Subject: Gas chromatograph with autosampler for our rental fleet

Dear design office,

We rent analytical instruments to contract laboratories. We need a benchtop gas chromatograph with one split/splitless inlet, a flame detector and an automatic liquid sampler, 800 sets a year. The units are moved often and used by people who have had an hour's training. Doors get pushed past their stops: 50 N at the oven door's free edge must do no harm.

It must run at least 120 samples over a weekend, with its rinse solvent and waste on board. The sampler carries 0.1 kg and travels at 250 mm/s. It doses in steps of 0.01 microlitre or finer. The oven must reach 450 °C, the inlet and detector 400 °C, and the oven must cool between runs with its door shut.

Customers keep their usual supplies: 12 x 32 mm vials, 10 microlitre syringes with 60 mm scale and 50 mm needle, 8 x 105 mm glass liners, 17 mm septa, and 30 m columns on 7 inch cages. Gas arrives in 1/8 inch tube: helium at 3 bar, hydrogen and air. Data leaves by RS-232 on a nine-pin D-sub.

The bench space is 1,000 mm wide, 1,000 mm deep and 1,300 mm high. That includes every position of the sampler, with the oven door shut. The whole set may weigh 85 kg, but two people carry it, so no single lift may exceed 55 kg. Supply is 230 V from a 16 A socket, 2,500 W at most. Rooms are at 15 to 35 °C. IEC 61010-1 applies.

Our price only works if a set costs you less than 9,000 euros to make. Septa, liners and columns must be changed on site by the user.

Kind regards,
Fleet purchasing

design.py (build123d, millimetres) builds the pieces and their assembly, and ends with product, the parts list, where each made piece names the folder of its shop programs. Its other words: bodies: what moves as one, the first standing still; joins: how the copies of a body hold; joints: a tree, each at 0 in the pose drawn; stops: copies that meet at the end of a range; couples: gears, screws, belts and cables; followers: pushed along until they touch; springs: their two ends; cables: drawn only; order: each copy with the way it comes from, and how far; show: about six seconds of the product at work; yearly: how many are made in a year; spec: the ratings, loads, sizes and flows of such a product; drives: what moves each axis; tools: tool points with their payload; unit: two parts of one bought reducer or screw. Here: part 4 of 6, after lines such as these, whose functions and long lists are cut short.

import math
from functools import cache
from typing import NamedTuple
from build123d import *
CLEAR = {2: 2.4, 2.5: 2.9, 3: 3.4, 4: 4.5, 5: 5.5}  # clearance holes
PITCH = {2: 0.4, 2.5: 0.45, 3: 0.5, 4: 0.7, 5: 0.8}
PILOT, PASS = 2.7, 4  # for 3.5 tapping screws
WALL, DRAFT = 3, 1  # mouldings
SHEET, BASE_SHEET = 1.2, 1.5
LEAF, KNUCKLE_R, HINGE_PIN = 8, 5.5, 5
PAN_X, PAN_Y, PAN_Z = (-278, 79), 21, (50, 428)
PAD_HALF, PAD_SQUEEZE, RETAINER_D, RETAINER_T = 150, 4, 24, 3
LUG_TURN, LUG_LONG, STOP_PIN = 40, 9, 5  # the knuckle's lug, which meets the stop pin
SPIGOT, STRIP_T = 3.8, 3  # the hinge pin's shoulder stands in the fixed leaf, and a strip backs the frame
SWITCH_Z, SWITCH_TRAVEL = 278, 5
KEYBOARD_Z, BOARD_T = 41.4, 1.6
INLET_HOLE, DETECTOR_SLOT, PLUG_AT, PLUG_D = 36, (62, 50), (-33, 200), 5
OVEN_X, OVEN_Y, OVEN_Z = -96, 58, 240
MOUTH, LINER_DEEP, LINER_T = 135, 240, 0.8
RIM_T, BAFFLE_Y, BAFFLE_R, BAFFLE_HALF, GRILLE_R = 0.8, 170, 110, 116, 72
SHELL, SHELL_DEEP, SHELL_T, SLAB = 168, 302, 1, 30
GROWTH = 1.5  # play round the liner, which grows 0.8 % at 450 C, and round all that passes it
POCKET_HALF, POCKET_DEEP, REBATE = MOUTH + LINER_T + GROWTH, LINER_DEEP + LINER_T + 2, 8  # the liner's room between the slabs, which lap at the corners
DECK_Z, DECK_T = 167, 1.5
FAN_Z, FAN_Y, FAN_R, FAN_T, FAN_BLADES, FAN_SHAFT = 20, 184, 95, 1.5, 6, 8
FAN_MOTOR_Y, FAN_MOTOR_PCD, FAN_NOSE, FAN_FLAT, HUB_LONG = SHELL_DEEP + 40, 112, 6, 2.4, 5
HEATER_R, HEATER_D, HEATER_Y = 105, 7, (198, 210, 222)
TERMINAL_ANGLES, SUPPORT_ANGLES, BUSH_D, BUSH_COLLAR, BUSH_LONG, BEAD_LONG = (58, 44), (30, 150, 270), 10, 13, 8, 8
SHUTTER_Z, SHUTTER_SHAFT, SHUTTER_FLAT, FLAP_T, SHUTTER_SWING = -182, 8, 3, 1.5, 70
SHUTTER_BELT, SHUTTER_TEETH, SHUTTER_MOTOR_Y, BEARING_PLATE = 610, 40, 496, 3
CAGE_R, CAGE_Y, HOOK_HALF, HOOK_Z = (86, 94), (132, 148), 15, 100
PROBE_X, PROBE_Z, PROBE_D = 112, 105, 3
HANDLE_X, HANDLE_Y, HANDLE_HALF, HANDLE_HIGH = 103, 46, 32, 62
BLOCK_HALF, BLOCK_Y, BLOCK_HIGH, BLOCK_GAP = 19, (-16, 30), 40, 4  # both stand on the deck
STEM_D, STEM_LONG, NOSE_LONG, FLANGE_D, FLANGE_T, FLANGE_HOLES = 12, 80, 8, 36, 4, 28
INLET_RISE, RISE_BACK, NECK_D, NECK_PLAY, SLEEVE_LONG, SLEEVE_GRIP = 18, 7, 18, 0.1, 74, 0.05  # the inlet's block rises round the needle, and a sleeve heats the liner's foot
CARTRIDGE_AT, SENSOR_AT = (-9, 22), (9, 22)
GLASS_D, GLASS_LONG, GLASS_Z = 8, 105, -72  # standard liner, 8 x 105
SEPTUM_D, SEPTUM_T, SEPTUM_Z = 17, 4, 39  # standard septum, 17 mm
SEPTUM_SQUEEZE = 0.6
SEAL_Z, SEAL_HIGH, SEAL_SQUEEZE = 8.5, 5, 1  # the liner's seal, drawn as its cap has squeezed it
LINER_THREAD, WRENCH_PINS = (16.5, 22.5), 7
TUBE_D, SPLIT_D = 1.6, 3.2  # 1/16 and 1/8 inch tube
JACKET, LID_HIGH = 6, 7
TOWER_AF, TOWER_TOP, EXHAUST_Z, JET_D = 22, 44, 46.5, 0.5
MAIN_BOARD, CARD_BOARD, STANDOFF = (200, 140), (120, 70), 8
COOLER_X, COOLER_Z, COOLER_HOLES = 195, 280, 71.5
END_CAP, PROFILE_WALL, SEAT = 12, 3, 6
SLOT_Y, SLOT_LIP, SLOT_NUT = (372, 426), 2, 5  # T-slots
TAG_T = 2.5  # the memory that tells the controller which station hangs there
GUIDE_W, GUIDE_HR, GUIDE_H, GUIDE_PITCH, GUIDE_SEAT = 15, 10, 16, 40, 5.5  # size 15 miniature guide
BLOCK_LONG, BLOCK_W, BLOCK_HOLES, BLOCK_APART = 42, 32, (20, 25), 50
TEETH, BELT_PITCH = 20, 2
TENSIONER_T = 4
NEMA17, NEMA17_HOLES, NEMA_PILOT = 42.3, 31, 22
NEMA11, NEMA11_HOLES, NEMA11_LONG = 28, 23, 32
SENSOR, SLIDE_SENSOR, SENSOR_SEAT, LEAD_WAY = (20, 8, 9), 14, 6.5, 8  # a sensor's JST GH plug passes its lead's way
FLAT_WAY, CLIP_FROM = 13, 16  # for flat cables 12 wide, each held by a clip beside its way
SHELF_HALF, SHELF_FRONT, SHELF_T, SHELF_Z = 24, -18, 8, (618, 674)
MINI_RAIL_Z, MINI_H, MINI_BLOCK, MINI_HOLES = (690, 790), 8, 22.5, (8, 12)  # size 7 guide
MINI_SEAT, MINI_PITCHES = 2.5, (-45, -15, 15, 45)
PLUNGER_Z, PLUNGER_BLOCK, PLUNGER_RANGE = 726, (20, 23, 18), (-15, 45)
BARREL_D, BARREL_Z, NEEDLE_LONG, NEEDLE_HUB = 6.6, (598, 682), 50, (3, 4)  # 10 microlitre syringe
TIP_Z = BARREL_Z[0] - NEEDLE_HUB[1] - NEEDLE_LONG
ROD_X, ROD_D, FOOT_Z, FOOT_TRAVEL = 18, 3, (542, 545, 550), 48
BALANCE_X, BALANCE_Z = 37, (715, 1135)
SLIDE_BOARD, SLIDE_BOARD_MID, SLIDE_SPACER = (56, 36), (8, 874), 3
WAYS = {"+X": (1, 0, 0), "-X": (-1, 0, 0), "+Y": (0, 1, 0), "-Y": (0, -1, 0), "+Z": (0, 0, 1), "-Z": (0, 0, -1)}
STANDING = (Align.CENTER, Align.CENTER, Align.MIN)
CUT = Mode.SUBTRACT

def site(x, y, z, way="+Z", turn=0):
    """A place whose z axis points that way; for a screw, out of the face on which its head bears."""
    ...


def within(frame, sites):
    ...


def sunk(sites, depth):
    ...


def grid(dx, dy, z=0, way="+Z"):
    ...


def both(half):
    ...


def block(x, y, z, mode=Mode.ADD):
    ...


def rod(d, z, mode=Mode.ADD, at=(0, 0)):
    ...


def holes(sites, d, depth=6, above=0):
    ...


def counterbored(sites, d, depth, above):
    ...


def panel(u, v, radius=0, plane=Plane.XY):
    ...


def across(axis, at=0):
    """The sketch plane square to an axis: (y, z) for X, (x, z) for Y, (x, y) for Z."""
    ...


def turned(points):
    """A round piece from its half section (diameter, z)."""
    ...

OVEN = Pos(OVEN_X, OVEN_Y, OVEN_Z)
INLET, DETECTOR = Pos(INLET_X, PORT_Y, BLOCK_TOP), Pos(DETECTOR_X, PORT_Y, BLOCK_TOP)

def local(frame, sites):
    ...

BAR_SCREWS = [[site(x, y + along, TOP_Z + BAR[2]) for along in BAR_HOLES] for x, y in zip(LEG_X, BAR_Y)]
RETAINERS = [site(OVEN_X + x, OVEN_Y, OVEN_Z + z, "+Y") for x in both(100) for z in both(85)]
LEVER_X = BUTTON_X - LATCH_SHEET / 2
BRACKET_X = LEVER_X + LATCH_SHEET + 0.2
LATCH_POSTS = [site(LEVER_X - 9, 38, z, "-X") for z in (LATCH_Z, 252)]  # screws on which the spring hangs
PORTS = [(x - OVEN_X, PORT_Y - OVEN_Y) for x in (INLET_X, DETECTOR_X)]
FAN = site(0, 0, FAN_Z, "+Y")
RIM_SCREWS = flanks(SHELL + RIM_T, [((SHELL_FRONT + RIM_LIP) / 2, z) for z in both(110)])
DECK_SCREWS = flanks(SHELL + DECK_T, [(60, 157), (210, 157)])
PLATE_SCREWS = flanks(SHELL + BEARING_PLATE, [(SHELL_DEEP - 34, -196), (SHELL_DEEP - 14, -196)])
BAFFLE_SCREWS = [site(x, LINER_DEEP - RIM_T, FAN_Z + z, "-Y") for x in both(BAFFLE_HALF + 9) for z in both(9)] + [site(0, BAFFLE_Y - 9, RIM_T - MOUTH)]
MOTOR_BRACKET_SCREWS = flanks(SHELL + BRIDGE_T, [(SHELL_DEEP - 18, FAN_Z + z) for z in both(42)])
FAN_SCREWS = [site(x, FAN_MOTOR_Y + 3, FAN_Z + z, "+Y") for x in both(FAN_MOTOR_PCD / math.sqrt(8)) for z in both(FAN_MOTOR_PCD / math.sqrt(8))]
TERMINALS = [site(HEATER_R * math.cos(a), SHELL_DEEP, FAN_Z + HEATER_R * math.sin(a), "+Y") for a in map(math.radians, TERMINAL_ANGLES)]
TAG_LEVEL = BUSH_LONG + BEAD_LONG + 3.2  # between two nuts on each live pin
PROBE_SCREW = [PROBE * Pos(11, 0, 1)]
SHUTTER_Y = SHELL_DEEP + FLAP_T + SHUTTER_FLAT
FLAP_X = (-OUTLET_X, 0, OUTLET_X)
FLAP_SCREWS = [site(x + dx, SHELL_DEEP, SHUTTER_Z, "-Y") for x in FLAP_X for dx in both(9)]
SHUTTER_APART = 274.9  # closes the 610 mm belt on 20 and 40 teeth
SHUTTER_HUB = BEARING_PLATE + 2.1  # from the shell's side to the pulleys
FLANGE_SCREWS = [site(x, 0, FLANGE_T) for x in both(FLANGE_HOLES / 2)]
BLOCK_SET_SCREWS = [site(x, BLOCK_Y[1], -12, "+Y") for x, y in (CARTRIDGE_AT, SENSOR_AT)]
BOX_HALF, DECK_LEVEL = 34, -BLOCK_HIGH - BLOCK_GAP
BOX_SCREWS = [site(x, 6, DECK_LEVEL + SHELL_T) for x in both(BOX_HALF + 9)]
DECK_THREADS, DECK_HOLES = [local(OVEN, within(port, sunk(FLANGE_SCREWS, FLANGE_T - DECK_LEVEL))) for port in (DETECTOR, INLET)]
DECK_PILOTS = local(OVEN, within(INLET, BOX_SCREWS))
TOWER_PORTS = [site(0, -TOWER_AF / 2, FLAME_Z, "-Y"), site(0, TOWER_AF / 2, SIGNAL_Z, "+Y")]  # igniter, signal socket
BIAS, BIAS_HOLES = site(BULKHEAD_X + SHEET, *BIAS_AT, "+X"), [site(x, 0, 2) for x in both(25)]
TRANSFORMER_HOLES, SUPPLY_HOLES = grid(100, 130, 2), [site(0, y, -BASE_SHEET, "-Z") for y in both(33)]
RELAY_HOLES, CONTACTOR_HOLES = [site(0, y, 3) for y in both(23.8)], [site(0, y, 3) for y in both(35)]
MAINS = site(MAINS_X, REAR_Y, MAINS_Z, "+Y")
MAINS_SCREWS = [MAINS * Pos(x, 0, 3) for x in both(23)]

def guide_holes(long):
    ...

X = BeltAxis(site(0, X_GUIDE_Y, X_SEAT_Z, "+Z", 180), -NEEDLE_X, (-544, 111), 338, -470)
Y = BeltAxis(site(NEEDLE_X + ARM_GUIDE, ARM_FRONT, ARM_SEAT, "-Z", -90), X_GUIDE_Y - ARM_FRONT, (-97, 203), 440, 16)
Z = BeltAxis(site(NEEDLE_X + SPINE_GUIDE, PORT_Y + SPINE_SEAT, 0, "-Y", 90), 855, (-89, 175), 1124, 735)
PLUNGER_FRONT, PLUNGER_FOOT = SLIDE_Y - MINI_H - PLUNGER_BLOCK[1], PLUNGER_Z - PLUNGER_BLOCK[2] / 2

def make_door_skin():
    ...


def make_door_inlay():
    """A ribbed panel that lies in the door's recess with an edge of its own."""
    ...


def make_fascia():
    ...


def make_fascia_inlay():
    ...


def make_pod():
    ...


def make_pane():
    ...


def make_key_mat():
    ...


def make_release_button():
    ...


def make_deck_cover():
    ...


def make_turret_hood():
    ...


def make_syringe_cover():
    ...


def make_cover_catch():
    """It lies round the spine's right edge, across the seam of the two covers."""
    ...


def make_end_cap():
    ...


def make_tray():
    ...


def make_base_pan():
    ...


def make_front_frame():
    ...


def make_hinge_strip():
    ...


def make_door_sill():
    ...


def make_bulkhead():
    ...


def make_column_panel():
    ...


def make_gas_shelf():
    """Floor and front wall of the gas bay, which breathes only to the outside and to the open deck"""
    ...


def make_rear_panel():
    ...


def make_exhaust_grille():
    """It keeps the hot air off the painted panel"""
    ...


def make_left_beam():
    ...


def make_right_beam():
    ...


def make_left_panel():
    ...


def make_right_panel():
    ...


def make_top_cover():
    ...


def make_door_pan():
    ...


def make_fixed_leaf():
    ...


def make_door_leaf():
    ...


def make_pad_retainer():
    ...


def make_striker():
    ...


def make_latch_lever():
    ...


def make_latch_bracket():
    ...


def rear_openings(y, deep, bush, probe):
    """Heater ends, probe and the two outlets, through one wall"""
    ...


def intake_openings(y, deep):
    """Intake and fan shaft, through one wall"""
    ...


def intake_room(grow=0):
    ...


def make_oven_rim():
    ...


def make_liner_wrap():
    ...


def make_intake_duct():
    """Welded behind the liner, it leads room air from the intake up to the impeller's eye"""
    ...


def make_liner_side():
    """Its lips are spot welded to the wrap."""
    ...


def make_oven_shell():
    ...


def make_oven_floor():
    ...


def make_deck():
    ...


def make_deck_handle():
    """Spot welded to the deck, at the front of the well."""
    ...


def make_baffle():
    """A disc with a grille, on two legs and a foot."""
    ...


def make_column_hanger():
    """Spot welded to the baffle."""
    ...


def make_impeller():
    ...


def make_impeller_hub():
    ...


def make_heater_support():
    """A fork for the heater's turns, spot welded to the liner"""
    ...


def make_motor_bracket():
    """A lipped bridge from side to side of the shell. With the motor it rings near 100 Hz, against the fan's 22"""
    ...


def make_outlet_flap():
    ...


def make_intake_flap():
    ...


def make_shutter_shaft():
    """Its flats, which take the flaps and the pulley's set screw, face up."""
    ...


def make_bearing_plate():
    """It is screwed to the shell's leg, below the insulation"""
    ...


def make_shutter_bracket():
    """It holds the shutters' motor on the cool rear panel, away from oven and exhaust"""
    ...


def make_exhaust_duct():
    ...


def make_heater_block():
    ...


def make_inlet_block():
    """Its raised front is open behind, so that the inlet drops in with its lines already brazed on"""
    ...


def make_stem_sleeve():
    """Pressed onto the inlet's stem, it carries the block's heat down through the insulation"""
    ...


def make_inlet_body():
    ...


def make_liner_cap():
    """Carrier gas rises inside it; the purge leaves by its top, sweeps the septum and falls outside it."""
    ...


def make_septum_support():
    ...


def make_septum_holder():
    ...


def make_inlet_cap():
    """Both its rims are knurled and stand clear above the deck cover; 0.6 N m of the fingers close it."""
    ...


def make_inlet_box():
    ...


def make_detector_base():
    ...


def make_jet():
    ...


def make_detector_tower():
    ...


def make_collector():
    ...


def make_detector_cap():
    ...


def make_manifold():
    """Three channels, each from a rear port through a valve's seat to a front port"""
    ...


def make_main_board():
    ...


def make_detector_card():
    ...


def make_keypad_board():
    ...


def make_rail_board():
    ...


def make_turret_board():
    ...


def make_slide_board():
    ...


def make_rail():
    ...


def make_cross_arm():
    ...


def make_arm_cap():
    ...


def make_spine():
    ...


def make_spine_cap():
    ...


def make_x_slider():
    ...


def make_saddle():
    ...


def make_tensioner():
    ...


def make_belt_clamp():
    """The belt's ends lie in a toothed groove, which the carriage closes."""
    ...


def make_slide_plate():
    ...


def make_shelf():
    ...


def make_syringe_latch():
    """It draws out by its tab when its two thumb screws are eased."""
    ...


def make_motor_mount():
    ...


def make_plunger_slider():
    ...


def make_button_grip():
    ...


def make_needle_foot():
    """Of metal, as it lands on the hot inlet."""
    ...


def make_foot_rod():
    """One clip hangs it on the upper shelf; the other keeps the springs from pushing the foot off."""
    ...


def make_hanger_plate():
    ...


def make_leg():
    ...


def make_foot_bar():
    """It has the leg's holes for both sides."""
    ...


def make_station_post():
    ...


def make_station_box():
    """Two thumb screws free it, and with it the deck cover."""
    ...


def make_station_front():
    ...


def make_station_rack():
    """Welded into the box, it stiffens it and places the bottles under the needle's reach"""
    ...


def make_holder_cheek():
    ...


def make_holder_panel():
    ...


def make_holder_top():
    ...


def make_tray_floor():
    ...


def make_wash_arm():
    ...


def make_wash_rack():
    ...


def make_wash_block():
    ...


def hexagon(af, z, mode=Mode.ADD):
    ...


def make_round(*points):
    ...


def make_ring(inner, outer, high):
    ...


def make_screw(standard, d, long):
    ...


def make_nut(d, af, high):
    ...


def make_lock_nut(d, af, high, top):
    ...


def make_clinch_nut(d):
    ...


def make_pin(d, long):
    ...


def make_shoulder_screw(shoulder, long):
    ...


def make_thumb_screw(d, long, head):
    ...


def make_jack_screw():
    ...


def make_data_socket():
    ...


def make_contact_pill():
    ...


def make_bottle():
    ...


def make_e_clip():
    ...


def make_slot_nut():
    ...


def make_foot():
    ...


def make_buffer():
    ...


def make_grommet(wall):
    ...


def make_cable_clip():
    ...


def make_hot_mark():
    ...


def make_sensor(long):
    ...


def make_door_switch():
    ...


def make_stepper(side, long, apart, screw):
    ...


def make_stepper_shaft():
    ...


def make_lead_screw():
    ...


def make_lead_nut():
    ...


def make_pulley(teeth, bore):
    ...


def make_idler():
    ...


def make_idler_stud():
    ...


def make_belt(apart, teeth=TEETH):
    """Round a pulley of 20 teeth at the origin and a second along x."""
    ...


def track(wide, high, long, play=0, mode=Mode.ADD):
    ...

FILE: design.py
def make_guide(long):
    with BuildPart() as guide:
        track(GUIDE_W, GUIDE_HR, long)
        counterbored([Pos(u, 0, GUIDE_SEAT) for u in guide_holes(long)], 3, GUIDE_SEAT, GUIDE_HR)
    return guide.part


def make_guide_block():
    with BuildPart() as carriage:
        block(both(BLOCK_LONG / 2), both(BLOCK_W / 2 - 0.5), (4, GUIDE_H - 0.6))
        block(both(13.4), both(BLOCK_W / 2), (4, GUIDE_H))
        track(GUIDE_W, GUIDE_HR, BLOCK_LONG, 0.04, CUT)
        holes(grid(*BLOCK_HOLES, GUIDE_H), 3, 4)
    return carriage.part


def make_mini_guide():
    with BuildPart() as guide:
        track(7, 4.8, MINI_RAIL_Z[1] - MINI_RAIL_Z[0])
        counterbored([Pos(u, 0, MINI_SEAT) for u in MINI_PITCHES], 2, MINI_SEAT, 3)
    return guide.part


def make_mini_block():
    with BuildPart() as carriage:
        block(both(MINI_BLOCK / 2), both(8.5), (1.5, MINI_H))
        track(7, 4.8, MINI_BLOCK, 0.04, CUT)
        holes(grid(*MINI_HOLES, MINI_H), 2, 2.5)
    return carriage.part


def make_syringe():
    low, high = BARREL_Z
    hub = low - NEEDLE_HUB[1]
    return make_round((0, TIP_Z), (0.5, TIP_Z + 1), (0.5, hub), (NEEDLE_HUB[0], hub), (NEEDLE_HUB[0], low), (4, low), (BARREL_D, low + 3), (BARREL_D, high - 2), (12.9, high - 2), (12.9, high),
                      (0.85, high), (0.85, low + 18), (0, low + 18))


def make_syringe_plunger():
    tip = BARREL_Z[0] + 18.5 - PLUNGER_RANGE[0]
    return make_round((0, tip), (0.8, tip), (0.8, PLUNGER_FOOT), (7, PLUNGER_FOOT), (7, PLUNGER_FOOT + 2), (0, PLUNGER_FOOT + 2))


def make_door_pad():
    """At its free thickness; the shut door presses it onto the rim."""
    with BuildPart() as pad:
        extrude(panel(both(PAD_HALF), both(PAD_HALF), 12, across("Y", PAD_SQUEEZE)), OVEN_Y + PAD_SQUEEZE - PAN_Y - SHEET, dir=(0, -1, 0))
        fillet(pad.edges().group_by(Axis.Y)[-1], 6)
        holes(local(OVEN, RETAINERS), CLEAR[4], OVEN_Y)
        holes(local(OVEN, RETAINERS), RETAINER_D + 2, 0, PAD_SQUEEZE)
    return pad.part


def make_side_slab():
    with BuildPart() as slab:
        block((POCKET_HALF, SHELL - SHELL_T), (RIM_T, POCKET_DEEP), both(POCKET_HALF + LINER_T + REBATE))
        holes(RIM_SCREWS[2:], 6, 12)
    return slab.part


def make_top_slab():
    with BuildPart() as slab:
        block(both(SHELL - SHELL_T), (RIM_T, POCKET_DEEP), (POCKET_HALF + LINER_T, DECK_Z))
        for x in ((-SHELL, -POCKET_HALF), (POCKET_HALF, SHELL)):
            block(x, (0, POCKET_DEEP), (POCKET_HALF, POCKET_HALF + LINER_T + REBATE), CUT)
        for (x, y), d in zip(PORTS, (NECK_D, STEM_D)):
            holes([Pos(x, y, DECK_Z)], d + 1, SLAB + 2)
        holes(DECK_SCREWS + DECK_THREADS + DECK_HOLES + DECK_PILOTS + within(Rot(0, 180, 0), BAFFLE_SCREWS[-1:]), 8, 12)
    return slab.part


def make_rear_slab():
    with BuildPart() as slab:
        block(both(SHELL - 4), (POCKET_DEEP, SHELL_DEEP - SHELL_T), both(DECK_Z))
        block(*intake_room(GROWTH + 0.5), CUT)
        rear_openings(LINER_DEEP, SHELL_DEEP - LINER_DEEP, BUSH_COLLAR + 1, PROBE_D + 1)
        intake_openings(LINER_DEEP, SHELL_DEEP - LINER_DEEP)
        holes(MOTOR_BRACKET_SCREWS + PROBE_SCREW + BAFFLE_SCREWS, 6, 12)
    return slab.part


def make_heater():
    """Three turns of tube round the impeller, at 4.6 W/cm2. Each cold end has an earthed bush, and a live M4 pin that stands out of it."""
    with BuildPart() as heater:
        with Locations(*[site(0, y, FAN_Z, "+Y", 90) for y in HEATER_Y]):
            add(make_round(*[(2 * HEATER_R + HEATER_D * math.cos(k * math.pi / 6), HEATER_D / 2 * math.sin(k * math.pi / 6)) for k in range(12)]))
        for end, y in zip(TERMINALS, (HEATER_Y[0], HEATER_Y[-1])):
            root, collar, top = y - SHELL_DEEP, -SHELL_T - 4, TAG_LEVEL + 6
            with Locations(end):
                add(make_round((0, root), (6, root), (6, collar), (BUSH_COLLAR, collar), (BUSH_COLLAR, -SHELL_T), (BUSH_D, -SHELL_T), (BUSH_D, BUSH_LONG), (4, BUSH_LONG), (4, top), (0, top)))
    return heater.part


def make_probe():
    with BuildPart() as probe:
        extrude(panel((-5, 16), both(5), 3), 1)
        rod(PROBE_D, (BAFFLE_Y + 10 - SHELL_DEEP, 0))
        rod(6, (1, 14))
        holes([Pos(11, 0, 1)], PASS)
    return probe.part

def make_fan_motor():
    with BuildPart() as motor:
        turned([(FAN_SHAFT + 0.06, -30), (30, -30), (36, -26), (90, -26), (96, -22), (96, 43), (88, 47), (0, 47), (0, 30), (FAN_SHAFT + 0.06, 30)])
        with BuildSketch():
            for angle in both(45):
                SlotCenterToCenter(FAN_MOTOR_PCD, 14, rotation=angle)
            Circle(40, mode=CUT)
        extrude(amount=3)
        holes(local(FAN * Pos(0, 0, FAN_MOTOR_Y), FAN_SCREWS), CLEAR[5])
    return motor.part


def make_fan_shaft():
    shoulder, tip = FAN_Y + FAN_T + HUB_LONG - FAN_MOTOR_Y, FAN_Y - 8 - FAN_MOTOR_Y
    with BuildPart() as shaft:
        turned([(0, tip), (FAN_NOSE, tip), (FAN_NOSE, shoulder), (FAN_SHAFT, shoulder), (FAN_SHAFT, 29.9), (0, 29.9)])
        block(both(4), (FAN_FLAT, 4), (tip, shoulder - 2), CUT)
    return shaft.part


def make_column():
    """Thirty metres of fused silica, wound on a wire cage."""
    with BuildPart() as column:
        inner, outer, wide = 2 * CAGE_R[0], 2 * CAGE_R[1], CAGE_Y[1] - CAGE_Y[0]
        turned([(inner, 0), (outer, 0), (outer, 1.5), (outer - 7, 1.5), (outer - 7, wide - 1.5), (outer, wide - 1.5), (outer, wide), (inner, wide)])
    return column.part


def make_glass_liner():
    """The split flow leaves by the notches in its foot."""
    with BuildPart() as liner:
        add(make_ring(5, GLASS_D, GLASS_LONG))
        block(both(1), both(GLASS_D), (0, 1.5), CUT)
    return liner.part


def jacket_outline(grow, level):
    return panel(both(BLOCK_HALF + grow), (BLOCK_Y[0] - grow, BLOCK_Y[1] + grow), 3 + grow, across("Z", level))


def make_block_jacket(rise):
    with BuildPart() as jacket:
        for grow, mode in ((JACKET, Mode.ADD), (0.2, CUT)):
            extrude(jacket_outline(grow, DECK_LEVEL), rise - DECK_LEVEL, mode=mode)
        if rise:  # for lines and leads
            block(both(SENSOR_AT[0] + 3), (0, BLOCK_Y[1] + JACKET), (3, rise), CUT)
    return jacket.part


def make_block_lid():
    """It keeps the heat of block and flange from the deck cover."""
    with BuildPart() as lid:
        extrude(jacket_outline(JACKET, 0), LID_HIGH)
        rod(FLANGE_D + 1, (0, FLANGE_T + 0.2), CUT)
        rod(23, (0, LID_HIGH), CUT)
        holes(FLANGE_SCREWS, 7, 1, LID_HIGH)
        block(both(SENSOR_AT[0] + 2.5), (SENSOR_AT[1] - 2.5, BLOCK_Y[1] + JACKET), (0, LID_HIGH), CUT)
        block(both(2), (0, SENSOR_AT[1]), (0, LID_HIGH), CUT)
    return lid.part


def make_column_nut():
    with BuildPart() as nut:
        hexagon(6, (-4, 6))
        rod(4, (0, 6), CUT)
        rod(0.8, (-4, 0), CUT)
    return nut.part


def make_fitting(d, long, af, high, bore=0):
    """A threaded end below z = 0, and a hexagon and a round end above."""
    with BuildPart() as fitting:
        rod(d, (-long, 0))
        hexagon(af, (0, 4))
        rod(af - 1, (4, high))
        if bore:
            rod(bore, (-long, high), CUT)
    return fitting.part


def make_signal_socket():
    with BuildPart() as socket:
        add(make_fitting(5, 3.2, 7, 10))
        rod(1.5, (5.5 - TOWER_AF / 2, 0))
    return socket.part


def make_valve():
    return make_round((0, -12), (8.8, -12), (8.8, -7), (10, -7), (10, 0), (20, 0), (20, 30), (18, 32), (0, 32))


def make_carbon_filter():
    return make_round((1.6, -5), (5, -5), (5, 0), (9, 0), (9, 6), (14, 8), (14, 60), (7, 62), (7, 70), (1.6, 70))


def make_flow_sensor():
    return make_round((1.6, -5), (5, -5), (5, 0), (9, 0), (9, 4), (18, 4), (18, 38), (7, 40), (7, 48), (1.6, 48))


def make_transformer():
    with BuildPart() as unit:
        extrude(panel(both(60), both(75), 4), 2)
        block(both(48), both(28), (2, 84))
        extrude(panel(both(32), both(54), 12, across("Z", 16)), 54)
        block(both(40), both(20), (84, 112))  # rectifier, capacitor and terminals
        holes(TRANSFORMER_HOLES, CLEAR[5])
    return unit.part


def make_power_supply():
    with BuildPart() as supply:
        block(both(48.5), both(64.5), (0, 30))
        block(both(49), (50, 65), (16, 30), CUT)  # terminals
        holes(SUPPLY_HOLES, 3, 4 + BASE_SHEET)
    return supply.part


def make_bias_supply():
    with BuildPart() as supply:
        extrude(panel(both(30), both(13), 2), 2)
        block(both(20), both(13), (2, 13))
        holes(BIAS_HOLES, PASS)
    return supply.part


def make_switchgear(long, high, seats):
    with BuildPart() as unit:
        block(both(22.5), both(long / 2), (0, high))
        holes(seats, 4.2)
        for seat in seats:
            block(both(5), sorted((seat.position.Y * (1 - 9 / long), seat.position.Y * 2)), (3, high), CUT)
    return unit.part


def make_cooling_fan():
    with BuildPart() as fan:
        extrude(panel(both(40), both(40), 4), 25)
        rod(76, (0, 25), CUT)
        rod(32, (0, 23))
        block(both(39), both(2), (0, 2))
        block(both(2), both(39), (0, 2))
        with PolarLocations(25.5, 7):
            with Locations((0, 0, 13)):
                Box(21, 22, 1.2, rotation=(40, 0, 0))
        holes(grid(COOLER_HOLES, COOLER_HOLES, 25), 4.3, 25)
    return fan.part


def make_mains_inlet():
    with BuildPart() as inlet:
        extrude(panel(both(28), both(34), 4), 3)
        extrude(panel(both(15.8), both(29.8), 2), -45)
        block(both(12), (-2, 26), (-15, 3), CUT)  # IEC C20
        block(both(10), (-24, -10), (3, 7))  # rocker of the breaker
        holes(local(MAINS, MAINS_SCREWS), PASS)
    return inlet.part


def make_display():
    with BuildPart() as display:
        block(both(65), both(25), (-BOARD_T, 0))
        block(both(54), both(18), (0, 8.5))
        holes(grid(122, 44), 3.2)
    return display.part


def make_lamp():
    with BuildPart() as lamp:
        turned([(0, 0), (3.8, 0), (3.8, 1), (3, 1), (3, 3.7), (2.2, 4.7), (0.4, 5.15), (0, 5.15)])
        with Locations(*[(x, 0, -4) for x in both(1.25)]):
            Box(0.5, 0.5, 4, align=STANDING)
    return lamp.part


def make_standby_button():
    with BuildPart() as button:
        block(both(3), both(3), (-3, 1))
        rod(3, (1, 4.5))
    return button.part


# ======== The list of pieces ========
PIECES, MAKERS = {}, {}
GALVANISED, STEEL, STAINLESS, FREE_STAINLESS = "galvanised steel DX51D", "steel DC01", "stainless steel 304", "stainless steel 303"
PLATE, PROFILE, BENT = "aluminium 6061-T6", "aluminium 6063-T6", "aluminium 5052-H32"
CREAM, GREY = "#cfc9ab", "#c6c8c2"


def thread(male, d, start, end, pitch=None):
    return {"male": male, "d": d, "pitch": pitch or PITCH[d], "from": list(start), "to": list(end)}


def axial(male, d, low, high, pitch=None):
    return thread(male, d, (0, 0, low), (0, 0, high), pitch)


def sockets(sites, d, depth):
    return [thread(False, d, s.position, (s * Pos(0, 0, -depth)).position) for s in sites]


def made(material, finish, *makers, **more):
    for maker in makers:
        folder = maker.__name__[len("make_"):]
        name = folder.replace("_", " ").capitalize()
        PIECES[name], MAKERS[name] = {"folder": folder, "material": material, "finish": finish, **more}, maker


def bought(name, sold_as, maker, *sizes, **more):
    PIECES[name], MAKERS[name] = {"bought": sold_as, **more}, lambda: maker(*sizes)
    return name


def unit(name, sold_as, material, finish, grams, maker, *sizes, **more):
    return bought(name, sold_as, maker, *sizes, material=material, finish=finish, grams=grams, **more)


made(STEEL, f"{CREAM} paint", make_front_frame, make_door_sill, make_left_beam, make_right_beam, make_left_panel, make_right_panel, make_top_cover, make_rear_panel)
made(GALVANISED, "zinc steel", make_base_pan, make_bulkhead, make_column_panel, make_oven_shell, make_oven_floor, make_motor_bracket, make_gas_shelf)
made("stainless steel 430", "stainless steel", make_exhaust_duct, make_exhaust_grille)
made("mild steel S235", "zinc steel", make_striker, make_latch_lever, make_latch_bracket, make_hinge_strip, make_shutter_bracket)
made(STEEL, "zinc steel", make_bearing_plate, make_tensioner)
made(STAINLESS, "stainless steel", make_door_pan, make_oven_rim, make_liner_wrap, make_liner_side, make_deck, make_baffle, make_column_hanger, make_impeller, make_heater_support,
     make_outlet_flap, make_intake_flap, make_inlet_box, make_syringe_latch, make_tray_floor, make_button_grip, make_intake_duct, make_deck_handle)
made(FREE_STAINLESS, "stainless steel", make_pad_retainer, make_impeller_hub, make_shutter_shaft, make_septum_support, make_septum_holder, make_collector, make_foot_rod)
made(FREE_STAINLESS, "stainless steel", make_inlet_body, threads=[axial(True, 22, 26, 33, 1), axial(False, 12, LINER_THREAD[0] - 0.5, 37, 1), axial(True, 4, -STEM_LONG - NOSE_LONG, -STEM_LONG - 1.6)])
made(FREE_STAINLESS, "stainless steel", make_liner_cap, threads=[axial(True, 12, *LINER_THREAD, 1)])
made("brass C360", "brass", make_inlet_cap, threads=[axial(False, 22, 28, 34, 1)])
made(FREE_STAINLESS, "stainless steel", make_detector_base, threads=[axial(True, 16, 6, 12, 1), axial(False, 8, 5, 12, 1), axial(True, 4, -STEM_LONG - NOSE_LONG, -STEM_LONG - 1.6)])
made(FREE_STAINLESS, "stainless steel", make_jet, threads=[axial(True, 8, 6, 10, 1)])
made(FREE_STAINLESS, "stainless steel", make_detector_tower, threads=[axial(False, 16, FLANGE_T, 13.5, 1), axial(False, 16, 39, TOWER_TOP, 1)])
made("brass C360", "brass", make_detector_cap, threads=[axial(True, 16, 39, 42.3, 1)])
made("steel C45", "zinc steel", make_fixed_leaf, make_door_leaf)
made(PLATE, "aluminium", make_heater_block, make_inlet_block, make_stem_sleeve)
made(PLATE, "anodised aluminium", make_manifold, make_x_slider, make_saddle)
made(PLATE, "black anodised aluminium", make_slide_plate, make_shelf, make_motor_mount, make_needle_foot)
made(PROFILE, f"{GREY} paint", make_rail, make_cross_arm)
made(PROFILE, "#4f7fb5 paint", make_spine)
made(PLATE, f"{GREY} paint", make_hanger_plate, make_leg, make_foot_bar, make_station_post, make_wash_rack, make_wash_block)
made(BENT, f"{GREY} paint", make_arm_cap, make_spine_cap, make_station_box, make_station_front, make_station_rack, make_wash_arm)
made(BENT, "aluminium", make_holder_panel, make_holder_cheek, make_holder_top)
made("ABS V0", f"{CREAM} plastic", make_door_skin, make_fascia, make_pod)
made("PC V0", f"{CREAM} plastic", make_deck_cover)
made("ABS V0", "#52704f plastic", make_door_inlay)
made("ABS V0", "#47645a plastic", make_fascia_inlay)
made("ABS V0", "#1b1b1b plastic", make_release_button)
made("ABS V0", f"{GREY} plastic", make_end_cap, make_tray)
made("PC", "#d3d3d0 plastic", make_turret_hood)
made("PC", "#a4a4a2 plastic", make_syringe_cover)
made("silicone", "#a9b4b6 rubber", make_key_mat)
made("acrylic", "#101a12 clear", make_pane)
made("acetal (POM)", "white plastic", make_plunger_slider)
made("PA12", "black plastic", make_belt_clamp)
made("PA12", "#d3d3d0 plastic", make_cover_catch)
made("FR4", "green", make_main_board, make_detector_card, make_keypad_board, make_rail_board, make_turret_board, make_slide_board)


def coil(name, wire, outer, coils, free, fitted, ends):
    SPRINGS[name] = {"wire": wire, "outer": outer, "active_coils": coils, "free_length": free, "fitted_length": fitted, "ends": ends}
    PIECES[name] = {"folder": name.lower().replace(" ", "_"), "material": "spring steel", "finish": "steel"}


def spring_tube(name):
    sizes = SPRINGS[name]
    return make_ring(sizes["outer"] - 2 * sizes["wire"], sizes["outer"], sizes["fitted_length"])


SPRINGS = {}
coil("Foot spring", 0.4, 5, 36, 84, SHELF_Z[0] - FOOT_Z[2], "closed")  # the two press with 3.3 N as the needle leaves a vial
coil("Latch spring", 0.5, 5, 50, 33, LATCH_POSTS[0].position.Z - LATCH_POSTS[1].position.Z - 3, "hooks")
coil("Balance spring", 0.7, 6.5, 290, 214, BALANCE_Z[1] - BALANCE_Z[0] - 3, "hooks")


def make_foot_spring():
    return spring_tube("Foot spring")


def make_latch_spring():
    return spring_tube("Latch spring")


def make_balance_spring():
    return spring_tube("Balance spring")


MAKERS.update({"Foot spring": make_foot_spring, "Latch spring": make_latch_spring, "Balance spring": make_balance_spring})
SCREW_KINDS = {"Cap": "ISO4762", "Button": "ISO7380", "Countersunk": "ISO10642", "Set": "ISO4026", "Tapping": "TAPPING"}


def screw(kind, d, long):
    size = f"{'M' * (kind != 'Tapping')}{d}x{long}"
    return bought(f"{kind} screw {size}", f"{SCREW_KINDS[kind]} {size}", make_screw, SCREW_KINDS[kind], d, long)


def stud(long, d=3):
    return bought(f"Stud M{d}x{long}", f"STUD M{d}x{long}", make_pin, d, long)


def clinch_nut(d):
    return bought(f"Clinch nut M{d}", f"CLINCH M{d}", make_clinch_nut, d)


SHEET_SCREW = screw("Tapping", 3.5, 9.5)
bought("Nut M3", "ISO4032 M3", make_nut, 3, 5.5, 2.4)
bought("Nut M4", "ISO4032 M4", make_nut, 4, 7, 3.2)
bought("Lock nut M3", "ISO10511 M3", make_lock_nut, 3, 5.5, 2.4, 4)
bought("Lock nut M4", "ISO10511 M4", make_lock_nut, 4, 7, 3.2, 5)
bought("Bush nut", "ISO4035 M10x1", make_nut, BUSH_D, 16, 5)
bought("Socket nut", "ISO4035 M12x1", make_nut, 12, 18, 6)
bought("Standoff", f"STANDOFF M3x{STANDOFF}", make_ring, 3, 4.2, STANDOFF)
bought("Dowel", "ISO2338 4x16", make_pin, 4, 16)
bought("Rod clip", "DIN6799 2.3", make_e_clip)
bought("Status lamp", "LED 3", make_lamp, finish="green plastic")
unit("Stop pin", "grooved pin 5 x 14", "steel", "steel", 2, make_round, (0, 0), (STOP_PIN + 0.04, 0), (STOP_PIN + 0.04, LEAF), (STOP_PIN, LEAF), (STOP_PIN, 13.5), (STOP_PIN - 1, 14), (0, 14))
unit("Hinge pin", "shoulder screw 5 x 12, M4, 12.9, with locking patch", "steel", "steel", 4.5, make_shoulder_screw, LEAF + 0.2 + SPIGOT, 7, threads=[axial(True, 4, 0, -7)])
unit("Latch pivot", "shoulder screw 5 x 3.2, M4", "steel", "steel", 3, make_shoulder_screw, BRACKET_X - LEVER_X, 9, threads=[axial(True, 4, 0, -9)])
for d, long, head, grams in ((3, 6, 8, 2), (4, 10, 12, 5)):
    unit(f"Thumb screw M{d}", f"knurled thumb screw M{d} x {long}, head {head}", STAINLESS, "steel", grams, make_thumb_screw, d, long, head, threads=[axial(True, d, 0, -long)])
unit("Slot nut", "T-slot nut for profile, slot 6, M5, steel", "steel", "zinc steel", 5, make_slot_nut, threads=[axial(False, 5, 0, SLOT_NUT)])
unit("Rubber foot", "rubber foot 25 x 20, screw hole M5", "rubber", "black rubber", 11, make_foot)
unit("Buffer", "rubber bumper 12 x 14, screw hole M3", "rubber", "black rubber", 1.5, make_buffer)
unit("Grommet", "rubber grommet for a 24 mm hole, 1.2 mm panel", "rubber", "black rubber", 1.5, make_grommet, SHEET)
unit("Spine grommet", "rubber grommet for a 24 mm hole, 3 mm panel", "rubber", "black rubber", 1.8, make_grommet, PROFILE_WALL)
unit("Earth tag", "crimp ring terminal M4, 2.5 mm2", "copper", "tin", 0.4, make_ring, 4.3, 10, 0.8)
unit("Toothed washer", "toothed lock washer DIN 6798 A 4.3", "spring steel", "zinc steel", 0.14, make_ring, 4.3, 8, 0.5)
unit("Lead bush", "slit rubber grommet sleeve for an 8 mm hole, 6 mm wall", "rubber", "black rubber", 0.3, make_round, (5, -SEAT), (LEAD_WAY + 0.1, -SEAT), (LEAD_WAY + 0.1, 0), (10, 0), (10, 1), (5, 1))
unit("Cover plug", "silicone blanking stopper for a 5 mm hole", "silicone", "white rubber", 0.15, make_round, (0, -5), (PLUG_D - 0.6, -5), (PLUG_D + 0.5, -WALL - 0.5), (PLUG_D + 0.5, 0), (8, 0), (6, 1.2), (0, 1.5))
unit("Cable clip", "self-adhesive flat cable clamp, 12 wide", "PA6", "grey plastic", 0.5, make_cable_clip)
unit("Hot mark", "self-adhesive label 50 x 20 x 0.25, printed with the hot-surface sign and: let cool before touching", "PC", "yellow plastic", 0.3, make_hot_mark)
for name, long in (("Sensor", SENSOR[0]), ("Slide sensor", SLIDE_SENSOR)):
    unit(name, f"reflective optical sensor 5 V, {long} x 8 x 9, looking out of its end, with lead and JST GH plug", "PBT", "black plastic", 2, make_sensor, long)
INTERLOCK = "door interlock switch, plunger with 8 mm travel, makes after 2, 250 V 5 A"
unit("Door switch", INTERLOCK, "PBT", "black plastic", 8, make_door_switch)
unit("Switch plunger", INTERLOCK, "acetal (POM)", "white plastic", 0.6, make_round, (0, -9), (5, -9), (5, 3), (7.4, 3), (7.4, SWITCH_TRAVEL), (0, SWITCH_TRAVEL))
unit("Shutter bush", "flanged sintered bush 8 x 12 x 5, flange 16 x 2, graphite filled, dry, 350 C", "sintered bronze", "bronze", 3.5, make_round, (8.04, -3), (12.03, -3), (12.03, 0), (16, 0), (16, 2), (8.04, 2))
unit("Shaft retainer", "push-on retaining clip for an 8 mm shaft", "spring steel", "blackened steel", 0.3, make_round, (8, 0.8), (11, 0), (15, 0), (15, 0.3), (11, 0.3), (8, 1.1))
for name, long, grams, torque in (("X motor", 48, 345, 0.55), ("Motor", 40, 276, 0.42), ("Z motor", 75, 460, 0.42)):
    sold_as = f"NEMA stepper motor 17, 42 x {long}, D shaft 5, {torque} N m, 24 V" + ", with power-off brake 0.4 N m" * (name == "Z motor")
    unit(name, sold_as, "laminated steel", "black paint", grams, make_stepper, NEMA17, long, NEMA17_HOLES, 3, threads=sockets(grid(NEMA17_HOLES, NEMA17_HOLES), 3, 4.5))
    unit(f"{name} shaft", sold_as, FREE_STAINLESS, "steel", 4, make_stepper_shaft)
PLUNGER_DRIVE = "lead screw stepper motor 11 x 32, Tr5 x 2, 100 long, 24 V"
unit("Plunger motor", PLUNGER_DRIVE, "laminated steel", "black paint", 110, make_stepper, NEMA11, NEMA11_LONG, NEMA11_HOLES, 2.5, threads=sockets(grid(NEMA11_HOLES, NEMA11_HOLES), 2.5, 4.5))
unit("Lead screw", PLUNGER_DRIVE, STAINLESS, "steel", 16, make_lead_screw)
unit("Lead nut", PLUNGER_DRIVE, "bronze", "bronze", 5, make_lead_nut)
for name, teeth, bore, grams in (("Pulley", TEETH, 5, 6), ("Shutter pulley", SHUTTER_TEETH, SHUTTER_SHAFT, 18)):
    unit(name, f"timing pulley GT2, {teeth} teeth, 6 mm belt, bore {bore}", "aluminium 6061", "aluminium", grams, make_pulley, teeth, bore,
         threads=[thread(False, 3, (bore / 2, 0, 3.5), (bore / 2 + 5.5, 0, 3.5))])
IDLER = "idler pulley GT2, 20 teeth, with ball bearings, on an M4 stud"
unit("Idler", IDLER, "aluminium 6061", "aluminium", 4, make_idler)
unit("Idler stud", IDLER, "steel", "steel", 2.5, make_idler_stud, threads=[axial(True, 4, 0.2, TENSIONER_T)])
unit("Shutter belt", f"timing belt GT2, 6 wide, endless, {SHUTTER_BELT} long", "rubber", "black rubber", 5, make_belt, SHUTTER_APART, SHUTTER_TEETH, flexible=True)
AXES, PROFILES = {"X": X, "Y": Y, "Z": Z}, {"X": "Rail", "Y": "Cross arm", "Z": "Spine"}
for name, axis in AXES.items():
    apart, long = axis.motor_at - axis.idler_at, axis.guide_long()
    unit(f"{name} belt", f"timing belt GT2, 6 wide, {2 * apart + TEETH * BELT_PITCH:.0f} long", "rubber", "black rubber", round(apart * 0.016), make_belt, apart, flexible=True)
    unit(f"{name} guide", f"profile rail miniature 15, {long:.0f} long", "bearing steel", "ground steel", round(long * 1.06), make_guide, long)
unit("Guide block", "ball carriage for profile rail miniature 15, 4.61 kN", "bearing steel", "ground steel", 59, make_guide_block, threads=sockets(grid(*BLOCK_HOLES, GUIDE_H), 3, 4))
unit("Plunger guide", "profile rail miniature 7, 100 long", "bearing steel", "ground steel", 22, make_mini_guide)
unit("Plunger carriage", "ball carriage for profile rail miniature 7, 0.98 kN", "bearing steel", "ground steel", 10, make_mini_block, threads=sockets(grid(*MINI_HOLES, MINI_H), 2, 2.5))
SYRINGE = "microlitre syringe 10 ul, 60 mm scale, needle 0.5 x 50"
unit("Syringe", SYRINGE, "glass", "clear", 8, make_syringe)
unit("Syringe plunger", SYRINGE, STAINLESS, "steel", 1, make_syringe_plunger)
unit("Door pad", "door pad 300 x 300 x 40, mineral fibre sewn in glass cloth", "mineral fibre felt", "#d8d2c0 fabric", 620, make_door_pad)
for name, size, grams, maker in (("Side slab", "242 x 292 x 30", 335, make_side_slab), ("Top slab", "334 x 242 x 29", 355, make_top_slab), ("Rear slab", "328 x 334 x 58", 850, make_rear_slab)):
    unit(name, f"insulating board {size}, 160 kg/m3, 1000 C, cut to size", "mineral fibre board", "white", grams, maker)
unit("Oven heater", "ring heating element 230 V 2000 W, three turns of 210, Incoloy 800 sheath, with thermal cut-out", STAINLESS, "blackened steel", 480, make_heater,
     threads=[thread(True, d, (s * Pos(0, 0, low)).position, (s * Pos(0, 0, high)).position, pitch) for s in TERMINALS
              for d, low, high, pitch in ((BUSH_D, 0, BUSH_LONG, 1), (4, BUSH_LONG + BEAD_LONG, TAG_LEVEL + 6, None))])
unit("Terminal bead", "steatite terminal bush 4.2 x 12 x 8", "ceramic", "white", 2, make_ring, 4.2, 12, BEAD_LONG)
unit("Heater tag", "crimp ring terminal M4, 2.5 mm2, nickel, 650 C", "steel", "nickel", 0.4, make_ring, 4.3, 10, 0.8)
unit("Oven probe", "twin Pt100 probe 3 x 122 with flange, five wires, for control and overtemperature", STAINLESS, "steel", 12, make_probe)
FAN_MOTOR = "oven fan motor 230 V 25 W 1300 rpm, ball bearings, long shaft, with thermal protector"
unit("Fan motor", FAN_MOTOR, "laminated steel", "aluminium", 1900, make_fan_motor)
unit("Fan shaft", FAN_MOTOR, STAINLESS, "steel", 76, make_fan_shaft, threads=[axial(True, FAN_NOSE, FAN_Y - 8 - FAN_MOTOR_Y, FAN_Y + 2 - FAN_MOTOR_Y, 1)])
unit("Impeller nut", "all-metal lock nut DIN 980 V, M6", STAINLESS, "steel", 2.5, make_lock_nut, FAN_NOSE, 10, 4.5, 6, threads=[axial(False, FAN_NOSE, 0, 6, 1)])
unit("Column", "capillary column 30 m x 0.32 mm on a 7 inch cage", STAINLESS, "#b5742a plastic", 60, make_column)
unit("Column nut", "column nut M4 with graphite ferrule", STAINLESS, "steel", 1.5, make_column_nut, threads=[axial(False, 4, 0, 6)])
unit("Glass liner", f"inlet liner {GLASS_D} x {GLASS_LONG}, bore 5, notched foot", "glass", "clear", 7, make_glass_liner)
unit("Liner seal", f"graphite seal 8 x 11 x {SEAL_HIGH}", "graphite", "black", 0.3, make_ring, GLASS_D, 11, SEAL_HIGH - SEAL_SQUEEZE)
unit("Septum", f"septum {SEPTUM_D} mm, pre-pierced, 400 C", "silicone", "#b5452a rubber", 1, make_ring, 0.5, SEPTUM_D, SEPTUM_T)
unit("Septum spring", "disc spring DIN 2093 C, 16 x 8.2 x 0.4, 155 N", "stainless spring steel 301", "steel", 0.5, make_round, (8.2, 0), (16, 0.2), (16, 0.6), (8.2, 0.4))
for name, rise, grams in (("Block jacket", 0, 14), ("Inlet jacket", INLET_RISE, 19)):
    unit(name, f"microporous insulating sleeve 50 x 58 x {rise - DECK_LEVEL}, wall 6, 1000 C, cut to size", "microporous silica board", "white", grams, make_block_jacket, rise)
unit("Block lid", "microporous insulating board 50 x 58 x 7, 1000 C, cut to size", "microporous silica board", "white", 3, make_block_lid)
unit("Ceramic spacer", "steatite spacer 3.2 x 7 x 4", "ceramic", "white", 0.3, make_ring, 3.2, 7, BLOCK_GAP)
unit("Collector insulator", "alumina bush 8.1 x 14.9 x 10", "ceramic", "white", 4.5, make_ring, 8.1, 14.9, 10)
unit("Insulator ring", "alumina ring 7 x 14.9 x 4", "ceramic", "white", 2, make_ring, 7, 14.9, 4)
unit("Cartridge heater", "cartridge heater 6 x 30, 24 V 50 W", STAINLESS, "steel", 5, make_pin, 6, 30)
unit("Block sensor", "twin Pt100 sensor 3 x 20, five wires, for control and overtemperature", STAINLESS, "steel", 1, make_pin, 3, 20)
unit("Igniter", "glow plug M5, 2 V 3 W", STAINLESS, "steel", 3, make_fitting, 5, 5.5, 7, 9, threads=[axial(True, 5, 0, -5.5)])
unit("Signal socket", "coaxial feed-through M5 with spring pin", "brass", "brass", 3, make_signal_socket, threads=[axial(True, 5, 0, -3.2)])
unit("Gas valve", "proportional cartridge valve M10 x 1, 24 V 2 W, normally closed, with seal and pressure sensor", STAINLESS, "steel", 65, make_valve, threads=[axial(True, 10, 0, -7, 1)])
unit("Tube fitting", "compression fitting M5 with seal, for 1/8 inch tube", "brass", "brass", 6, make_fitting, 5, 5, 9, 16, 2, threads=[axial(True, 5, 0, -5)])
unit("Line fitting", "compression fitting M5 with seal, for 1/16 inch tube", "brass", "brass", 4, make_fitting, 5, 5, 8, 16, TUBE_D, threads=[axial(True, 5, 0, -5)])
unit("Carbon filter", "split line carbon filter M5 with seal, for 1/8 inch tube", STAINLESS, "steel", 35, make_carbon_filter, threads=[axial(True, 5, 0, -5)])
for name, flow, tube, af in (("Fuel restrictor", "35 ml/min of hydrogen", "1/16", 8), ("Air restrictor", "350 ml/min of air", "1/16", 8), ("Purge restrictor", "3 ml/min of helium", "1/8", 9)):
    unit(name, f"calibrated sintered flow restrictor, {flow} at 1.5 bar, in a compression fitting M5 with seal, for {tube} inch tube", "brass", "brass", af - 3,
         make_fitting, 5, 5, af, 16, TUBE_D, threads=[axial(True, 5, 0, -5)])
unit("Flow sensor", "in-line mass flow sensor, 0 to 1000 ml/min, 10 bar, 5 V, M5 with seal, for 1/16 inch tube", "aluminium", "aluminium", 30, make_flow_sensor, threads=[axial(True, 5, 0, -5)])
unit("Solvent bottle", "glass bottle 100 ml, 52 x 95, with septum cap", "glass", "clear", 105, make_bottle)
unit("Transformer", "transformer power unit 230 V to 24 V DC 300 W, fused", "laminated steel", "grey paint", 5200, make_transformer)
unit("Sampler supply", "mains power module in a case, 230 V to 24 V 108 W, fused", "aluminium", "aluminium", 340, make_power_supply, threads=sockets(sunk(SUPPLY_HOLES, BASE_SHEET), 3, 4))
unit("Bias supply", "screened bias module, 24 V to 200 V floating, limited to 0.1 mA", "aluminium", "aluminium", 30, make_bias_supply)
unit("Heater relay", "solid state relay for the oven, 25 A 230 V, input 24 V", "PBT", "black plastic", 110, make_switchgear, 60, 23, RELAY_HOLES)
unit("Contactor", "contactor, two poles 20 A, coil 24 V DC", "PA6", "grey plastic", 260, make_switchgear, 80, 70, CONTACTOR_HOLES)
unit("Cooling fan", "axial fan 80 x 80 x 25, 24 V 2 W, 64 m3/h", "PBT", "black plastic", 85, make_cooling_fan)
unit("Mains inlet", "IEC C20 inlet with filter and two-pole breaker switch, 250 V 16 A", "PA6", "black plastic", 130, make_mains_inlet)
for name, coding in (("Panel socket", "A, 8 pins, 30 V 2 A"), ("Handshake socket", "B, 5 pins, 60 V 4 A"), ("Supply socket", "T, 4 pins, 63 V 12 A")):  # IEC 61076-2: no lead fits another's socket
    unit(name, f"circular connector M12 {coding}, panel, front mount", "brass", "nickel", 18, make_fitting, 12, 10, 17, 14, threads=[axial(True, 12, 0, -10, 1)])
unit("Station socket", "circular connector M8 A, 3 pins, 30 V, panel, front mount", "brass", "nickel", 7, make_fitting, 8, 8, 11, 12, threads=[axial(True, 8, 0, -8, 1)])
unit("Station tag", f"one-wire identity memory, potted, 12 x {TAG_T}, with lead and M8 plug", "PBT", "grey plastic", 1, make_pin, 12, TAG_T)
unit("Data socket", "connector D-sub 9, female, panel, with lead", "steel", "nickel", 7, make_data_socket)
unit("Jack screw", "jack screw for D-sub connectors, M3 x 6", "brass", "nickel", 1, make_jack_screw, threads=[axial(True, 3, 0, -6)])
unit("Board spacer", "plastic spacer 3.2 x 6 x 3", "PA6", "white plastic", 0.1, make_ring, 3.2, 6, SLIDE_SPACER)
unit("Contact pill", "conductive carbon pill for rubber keys, 5 x 0.5, under 100 ohm", "silicone", "black rubber", 0.012, make_contact_pill)
unit("Display", "vacuum fluorescent display module 20 x 4, 5 V 2 W", "glass", "#0c2a14 plastic", 95, make_display)
unit("Standby button", "tact switch 6 x 6 with a 3 mm plunger", "PA6", "black plastic", 0.3, make_standby_button)


# ======== Order of assembly: each step also places its copies ========
PLACES, BODIES, JOINS = {}, {"frame": []}, []


def enter(name, places, body="frame"):
    known = PLACES.setdefault(name, [])
    names = [f"{name}-{len(known) + k + 1}" for k in range(len(places))]
    known += places
    BODIES.setdefault(body, []).extend(names)
    return names


def last(name):
    return f"{name}-{len(PLACES[name])}"


def heading(place, way="+Z"):
    return [round(v, 4) + 0 for v in (place * Pos(*WAYS[way])).position - place.position]


def step(names, way, travel=700):
    return [{"put": names, "from": list(WAYS[way]) if isinstance(way, str) else way, "travel": travel}]


def put(name, places, way, body="frame", travel=700, **joined):
    """Copies that come from one side; joined: the kind of join, and the copy or copies at its other side."""
    names = enter(name, places if isinstance(places, list) else [places], body)
    for kind, others in joined.items():
        JOINS.extend([copy, other, kind] for copy in names for other in ([others] if isinstance(others, str) else others))
    return step(names, way, travel)


def along(name, sites, body="frame", way="+Z", travel=60, **joined):
    """Copies that come along their own axes, as screws do."""
    headings = [heading(s, way) for s in sites]
    return [s for k, h in enumerate(headings) if h not in headings[:k] for s in put(name, [s for s, other in zip(sites, headings) if other == h], h, body, travel, **joined)]


def together(parts, way, travel=700):
    return step([enter(name, [place], body)[0] for name, place, body in parts], way, travel)


def in_place(name, place, body, how):
    return [{"put": enter(name, [place], body), "in_place": how}]


def group(name, way, steps, travel=900):
    return [{"group": name, "steps": steps}] + step([f"@{name}"], way, travel)


def flipped(sites):
    return [s * Rot(180, 0, 0) for s in sites]


def spring_post(kind, long, sites, proud, body="frame"):
    """A screw that stands proud of its plate, locked by a nut."""
    return along("Nut M3", sunk(sites, proud), body) + along(screw(kind, 3, long), sites, body)


def cable_clip(way, turn, body, piece):
    """Beside a flat cable's way, on the side to which the cable leaves."""
    return along("Cable clip", [way * Rot(0, 0, turn) * Pos(CLIP_FROM, 0)], body, travel=12, glue=f"{piece}-1")


def earth_points(sites, sheet, t):
    return (along(stud(12, 4), sites, way="-Z", press=sheet) + along("Earth tag", sunk(sites, -t))
            + along("Toothed washer", sunk(sites, -t - 0.8)) + along("Nut M4", sunk(sites, -t - 1.3)))


def motor_with_pulley(name, face, hub, body, rotor):
    return (together([(name, face, body), (f"{name} shaft", face, rotor)], heading(face)) + along("Pulley", [face * Pos(0, 0, hub)], rotor)
            + along(screw("Set", 3, 5), [face * site(7, 0, hub + 3.5, "+X")], rotor))


def on_spacers(frame, name):
    return (put("Ceramic spacer", within(frame, sunk(FLANGE_SCREWS, FLANGE_T - DECK_LEVEL)), "+Z") + put(name, frame, "+Z")
            + put("Cartridge heater", frame * Pos(*CARTRIDGE_AT, -30), "+Z") + put("Block sensor", frame * Pos(*SENSOR_AT, -20), "+Z")
            + along(screw("Set", 3, 5), [frame * s * Pos(0, 0, lift) for s, lift in zip(BLOCK_SET_SCREWS, (0, -1.5))]))

def inlet_port_steps():
    top = INLET * Pos(0, 0, INLET_RISE)
    return (on_spacers(INLET, "Inlet block") + along(screw("Cap", 3, 12), flipped(sunk(within(OVEN, DECK_HOLES), DECK_T))) + put("Inlet jacket", INLET, "+Z", rests="Deck-1")
            + group("inlet", "+Z", put("Inlet body", INLET, "+Z") + put("Stem sleeve", INLET, "-Z", press="Inlet body-1"))
            + along(screw("Cap", 3, 10), within(top, FLANGE_SCREWS)) + put("Block lid", top, "+Z", rests=["Inlet jacket-1", "Inlet block-1"]))


def detector_port_steps():
    return (on_spacers(DETECTOR, "Heater block") + put("Block jacket", DETECTOR, "+Z", rests="Deck-1") + put("Detector base", DETECTOR, "+Z")
            + along(screw("Cap", 3, 55), within(DETECTOR, FLANGE_SCREWS)) + put("Block lid", DETECTOR, "+Z", rests=["Block jacket-1", "Heater block-1"]))


def deck_steps():
    tower, tight = DETECTOR * Rot(0, 0, -90), INLET * Pos(0, 0, -SEPTUM_SQUEEZE)
    return (put("Deck", OVEN, "+Z") + along(clinch_nut(3), flipped(sunk(within(OVEN, DECK_THREADS), DECK_T)), press="Deck-1")
            + put("Deck handle", [OVEN * Pos(x, HANDLE_Y, DECK_Z + DECK_T) for x in both(HANDLE_X)], "+Z", weld="Deck-1") + inlet_port_steps()
            + put("Inlet box", INLET, "+Z") + along(SHEET_SCREW, within(INLET, BOX_SCREWS))
            + put("Glass liner", INLET * Pos(0, 0, GLASS_Z), "+Z") + put("Liner seal", INLET * Pos(0, 0, SEAL_Z), "+Z") + put("Liner cap", INLET, "+Z")
            + put("Septum support", INLET * Pos(0, 0, SEPTUM_Z - 2), "+Z") + put("Septum", INLET * Pos(0, 0, SEPTUM_Z), "+Z") + put("Septum holder", tight * Pos(0, 0, SEPTUM_Z), "+Z")
            + put("Septum spring", tight * Pos(0, 0, SEPTUM_Z + SEPTUM_T + 2), "+Z") + put("Inlet cap", tight, "+Z")
            + detector_port_steps() + put("Jet", DETECTOR, "+Z") + put("Detector tower", tower, "+Z")
            + put("Collector insulator", DETECTOR * Pos(0, 0, 22), "+Z") + put("Collector", DETECTOR, "+Z") + put("Insulator ring", DETECTOR * Pos(0, 0, 35), "+Z")
            + put("Detector cap", DETECTOR, "+Z") + along("Igniter", [tower * TOWER_PORTS[0]]) + along("Signal socket", [tower * TOWER_PORTS[1]], travel=25))


def shutter_steps():
    plate, shaft = SHELL + BEARING_PLATE, OVEN * site(0, SHUTTER_Y, SHUTTER_Z, "-Y")
    wheel = OVEN * site(-SHELL - SHUTTER_HUB, SHUTTER_Y, SHUTTER_Z, "-X", 180)
    steps = []
    for x, side, way in ((-plate, -1, "-X"), (SHELL, 1, "+X")):
        steps += group(f"bearing plate {way}", way, put("Bearing plate", OVEN * Pos(x, 0, 0), way)
                       + along("Shutter bush", [OVEN * site(side * plate, SHUTTER_Y, SHUTTER_Z, way)], press=last("Bearing plate")))
    steps += along(SHEET_SCREW, within(OVEN, PLATE_SCREWS)) + put("Shutter shaft", shaft, "-X", "shutters")
    steps += along("Shaft retainer", [OVEN * site(plate + 2.1, SHUTTER_Y, SHUTTER_Z, "+X")], "shutters", clamp="Shutter shaft-1")
    for x in FLAP_X:
        steps += put("Outlet flap" if x else "Intake flap", shaft * Pos(x, 0, SHUTTER_FLAT), "+Z", "shutters")
    return (steps + along(screw("Button", 3, 8), within(OVEN, FLAP_SCREWS), "shutters")
            + along("Shutter pulley", [wheel], "shutters") + along(screw("Set", 3, 5), [wheel * site(SHUTTER_FLAT + 5, 0, 3.5, "+X")], "shutters"))
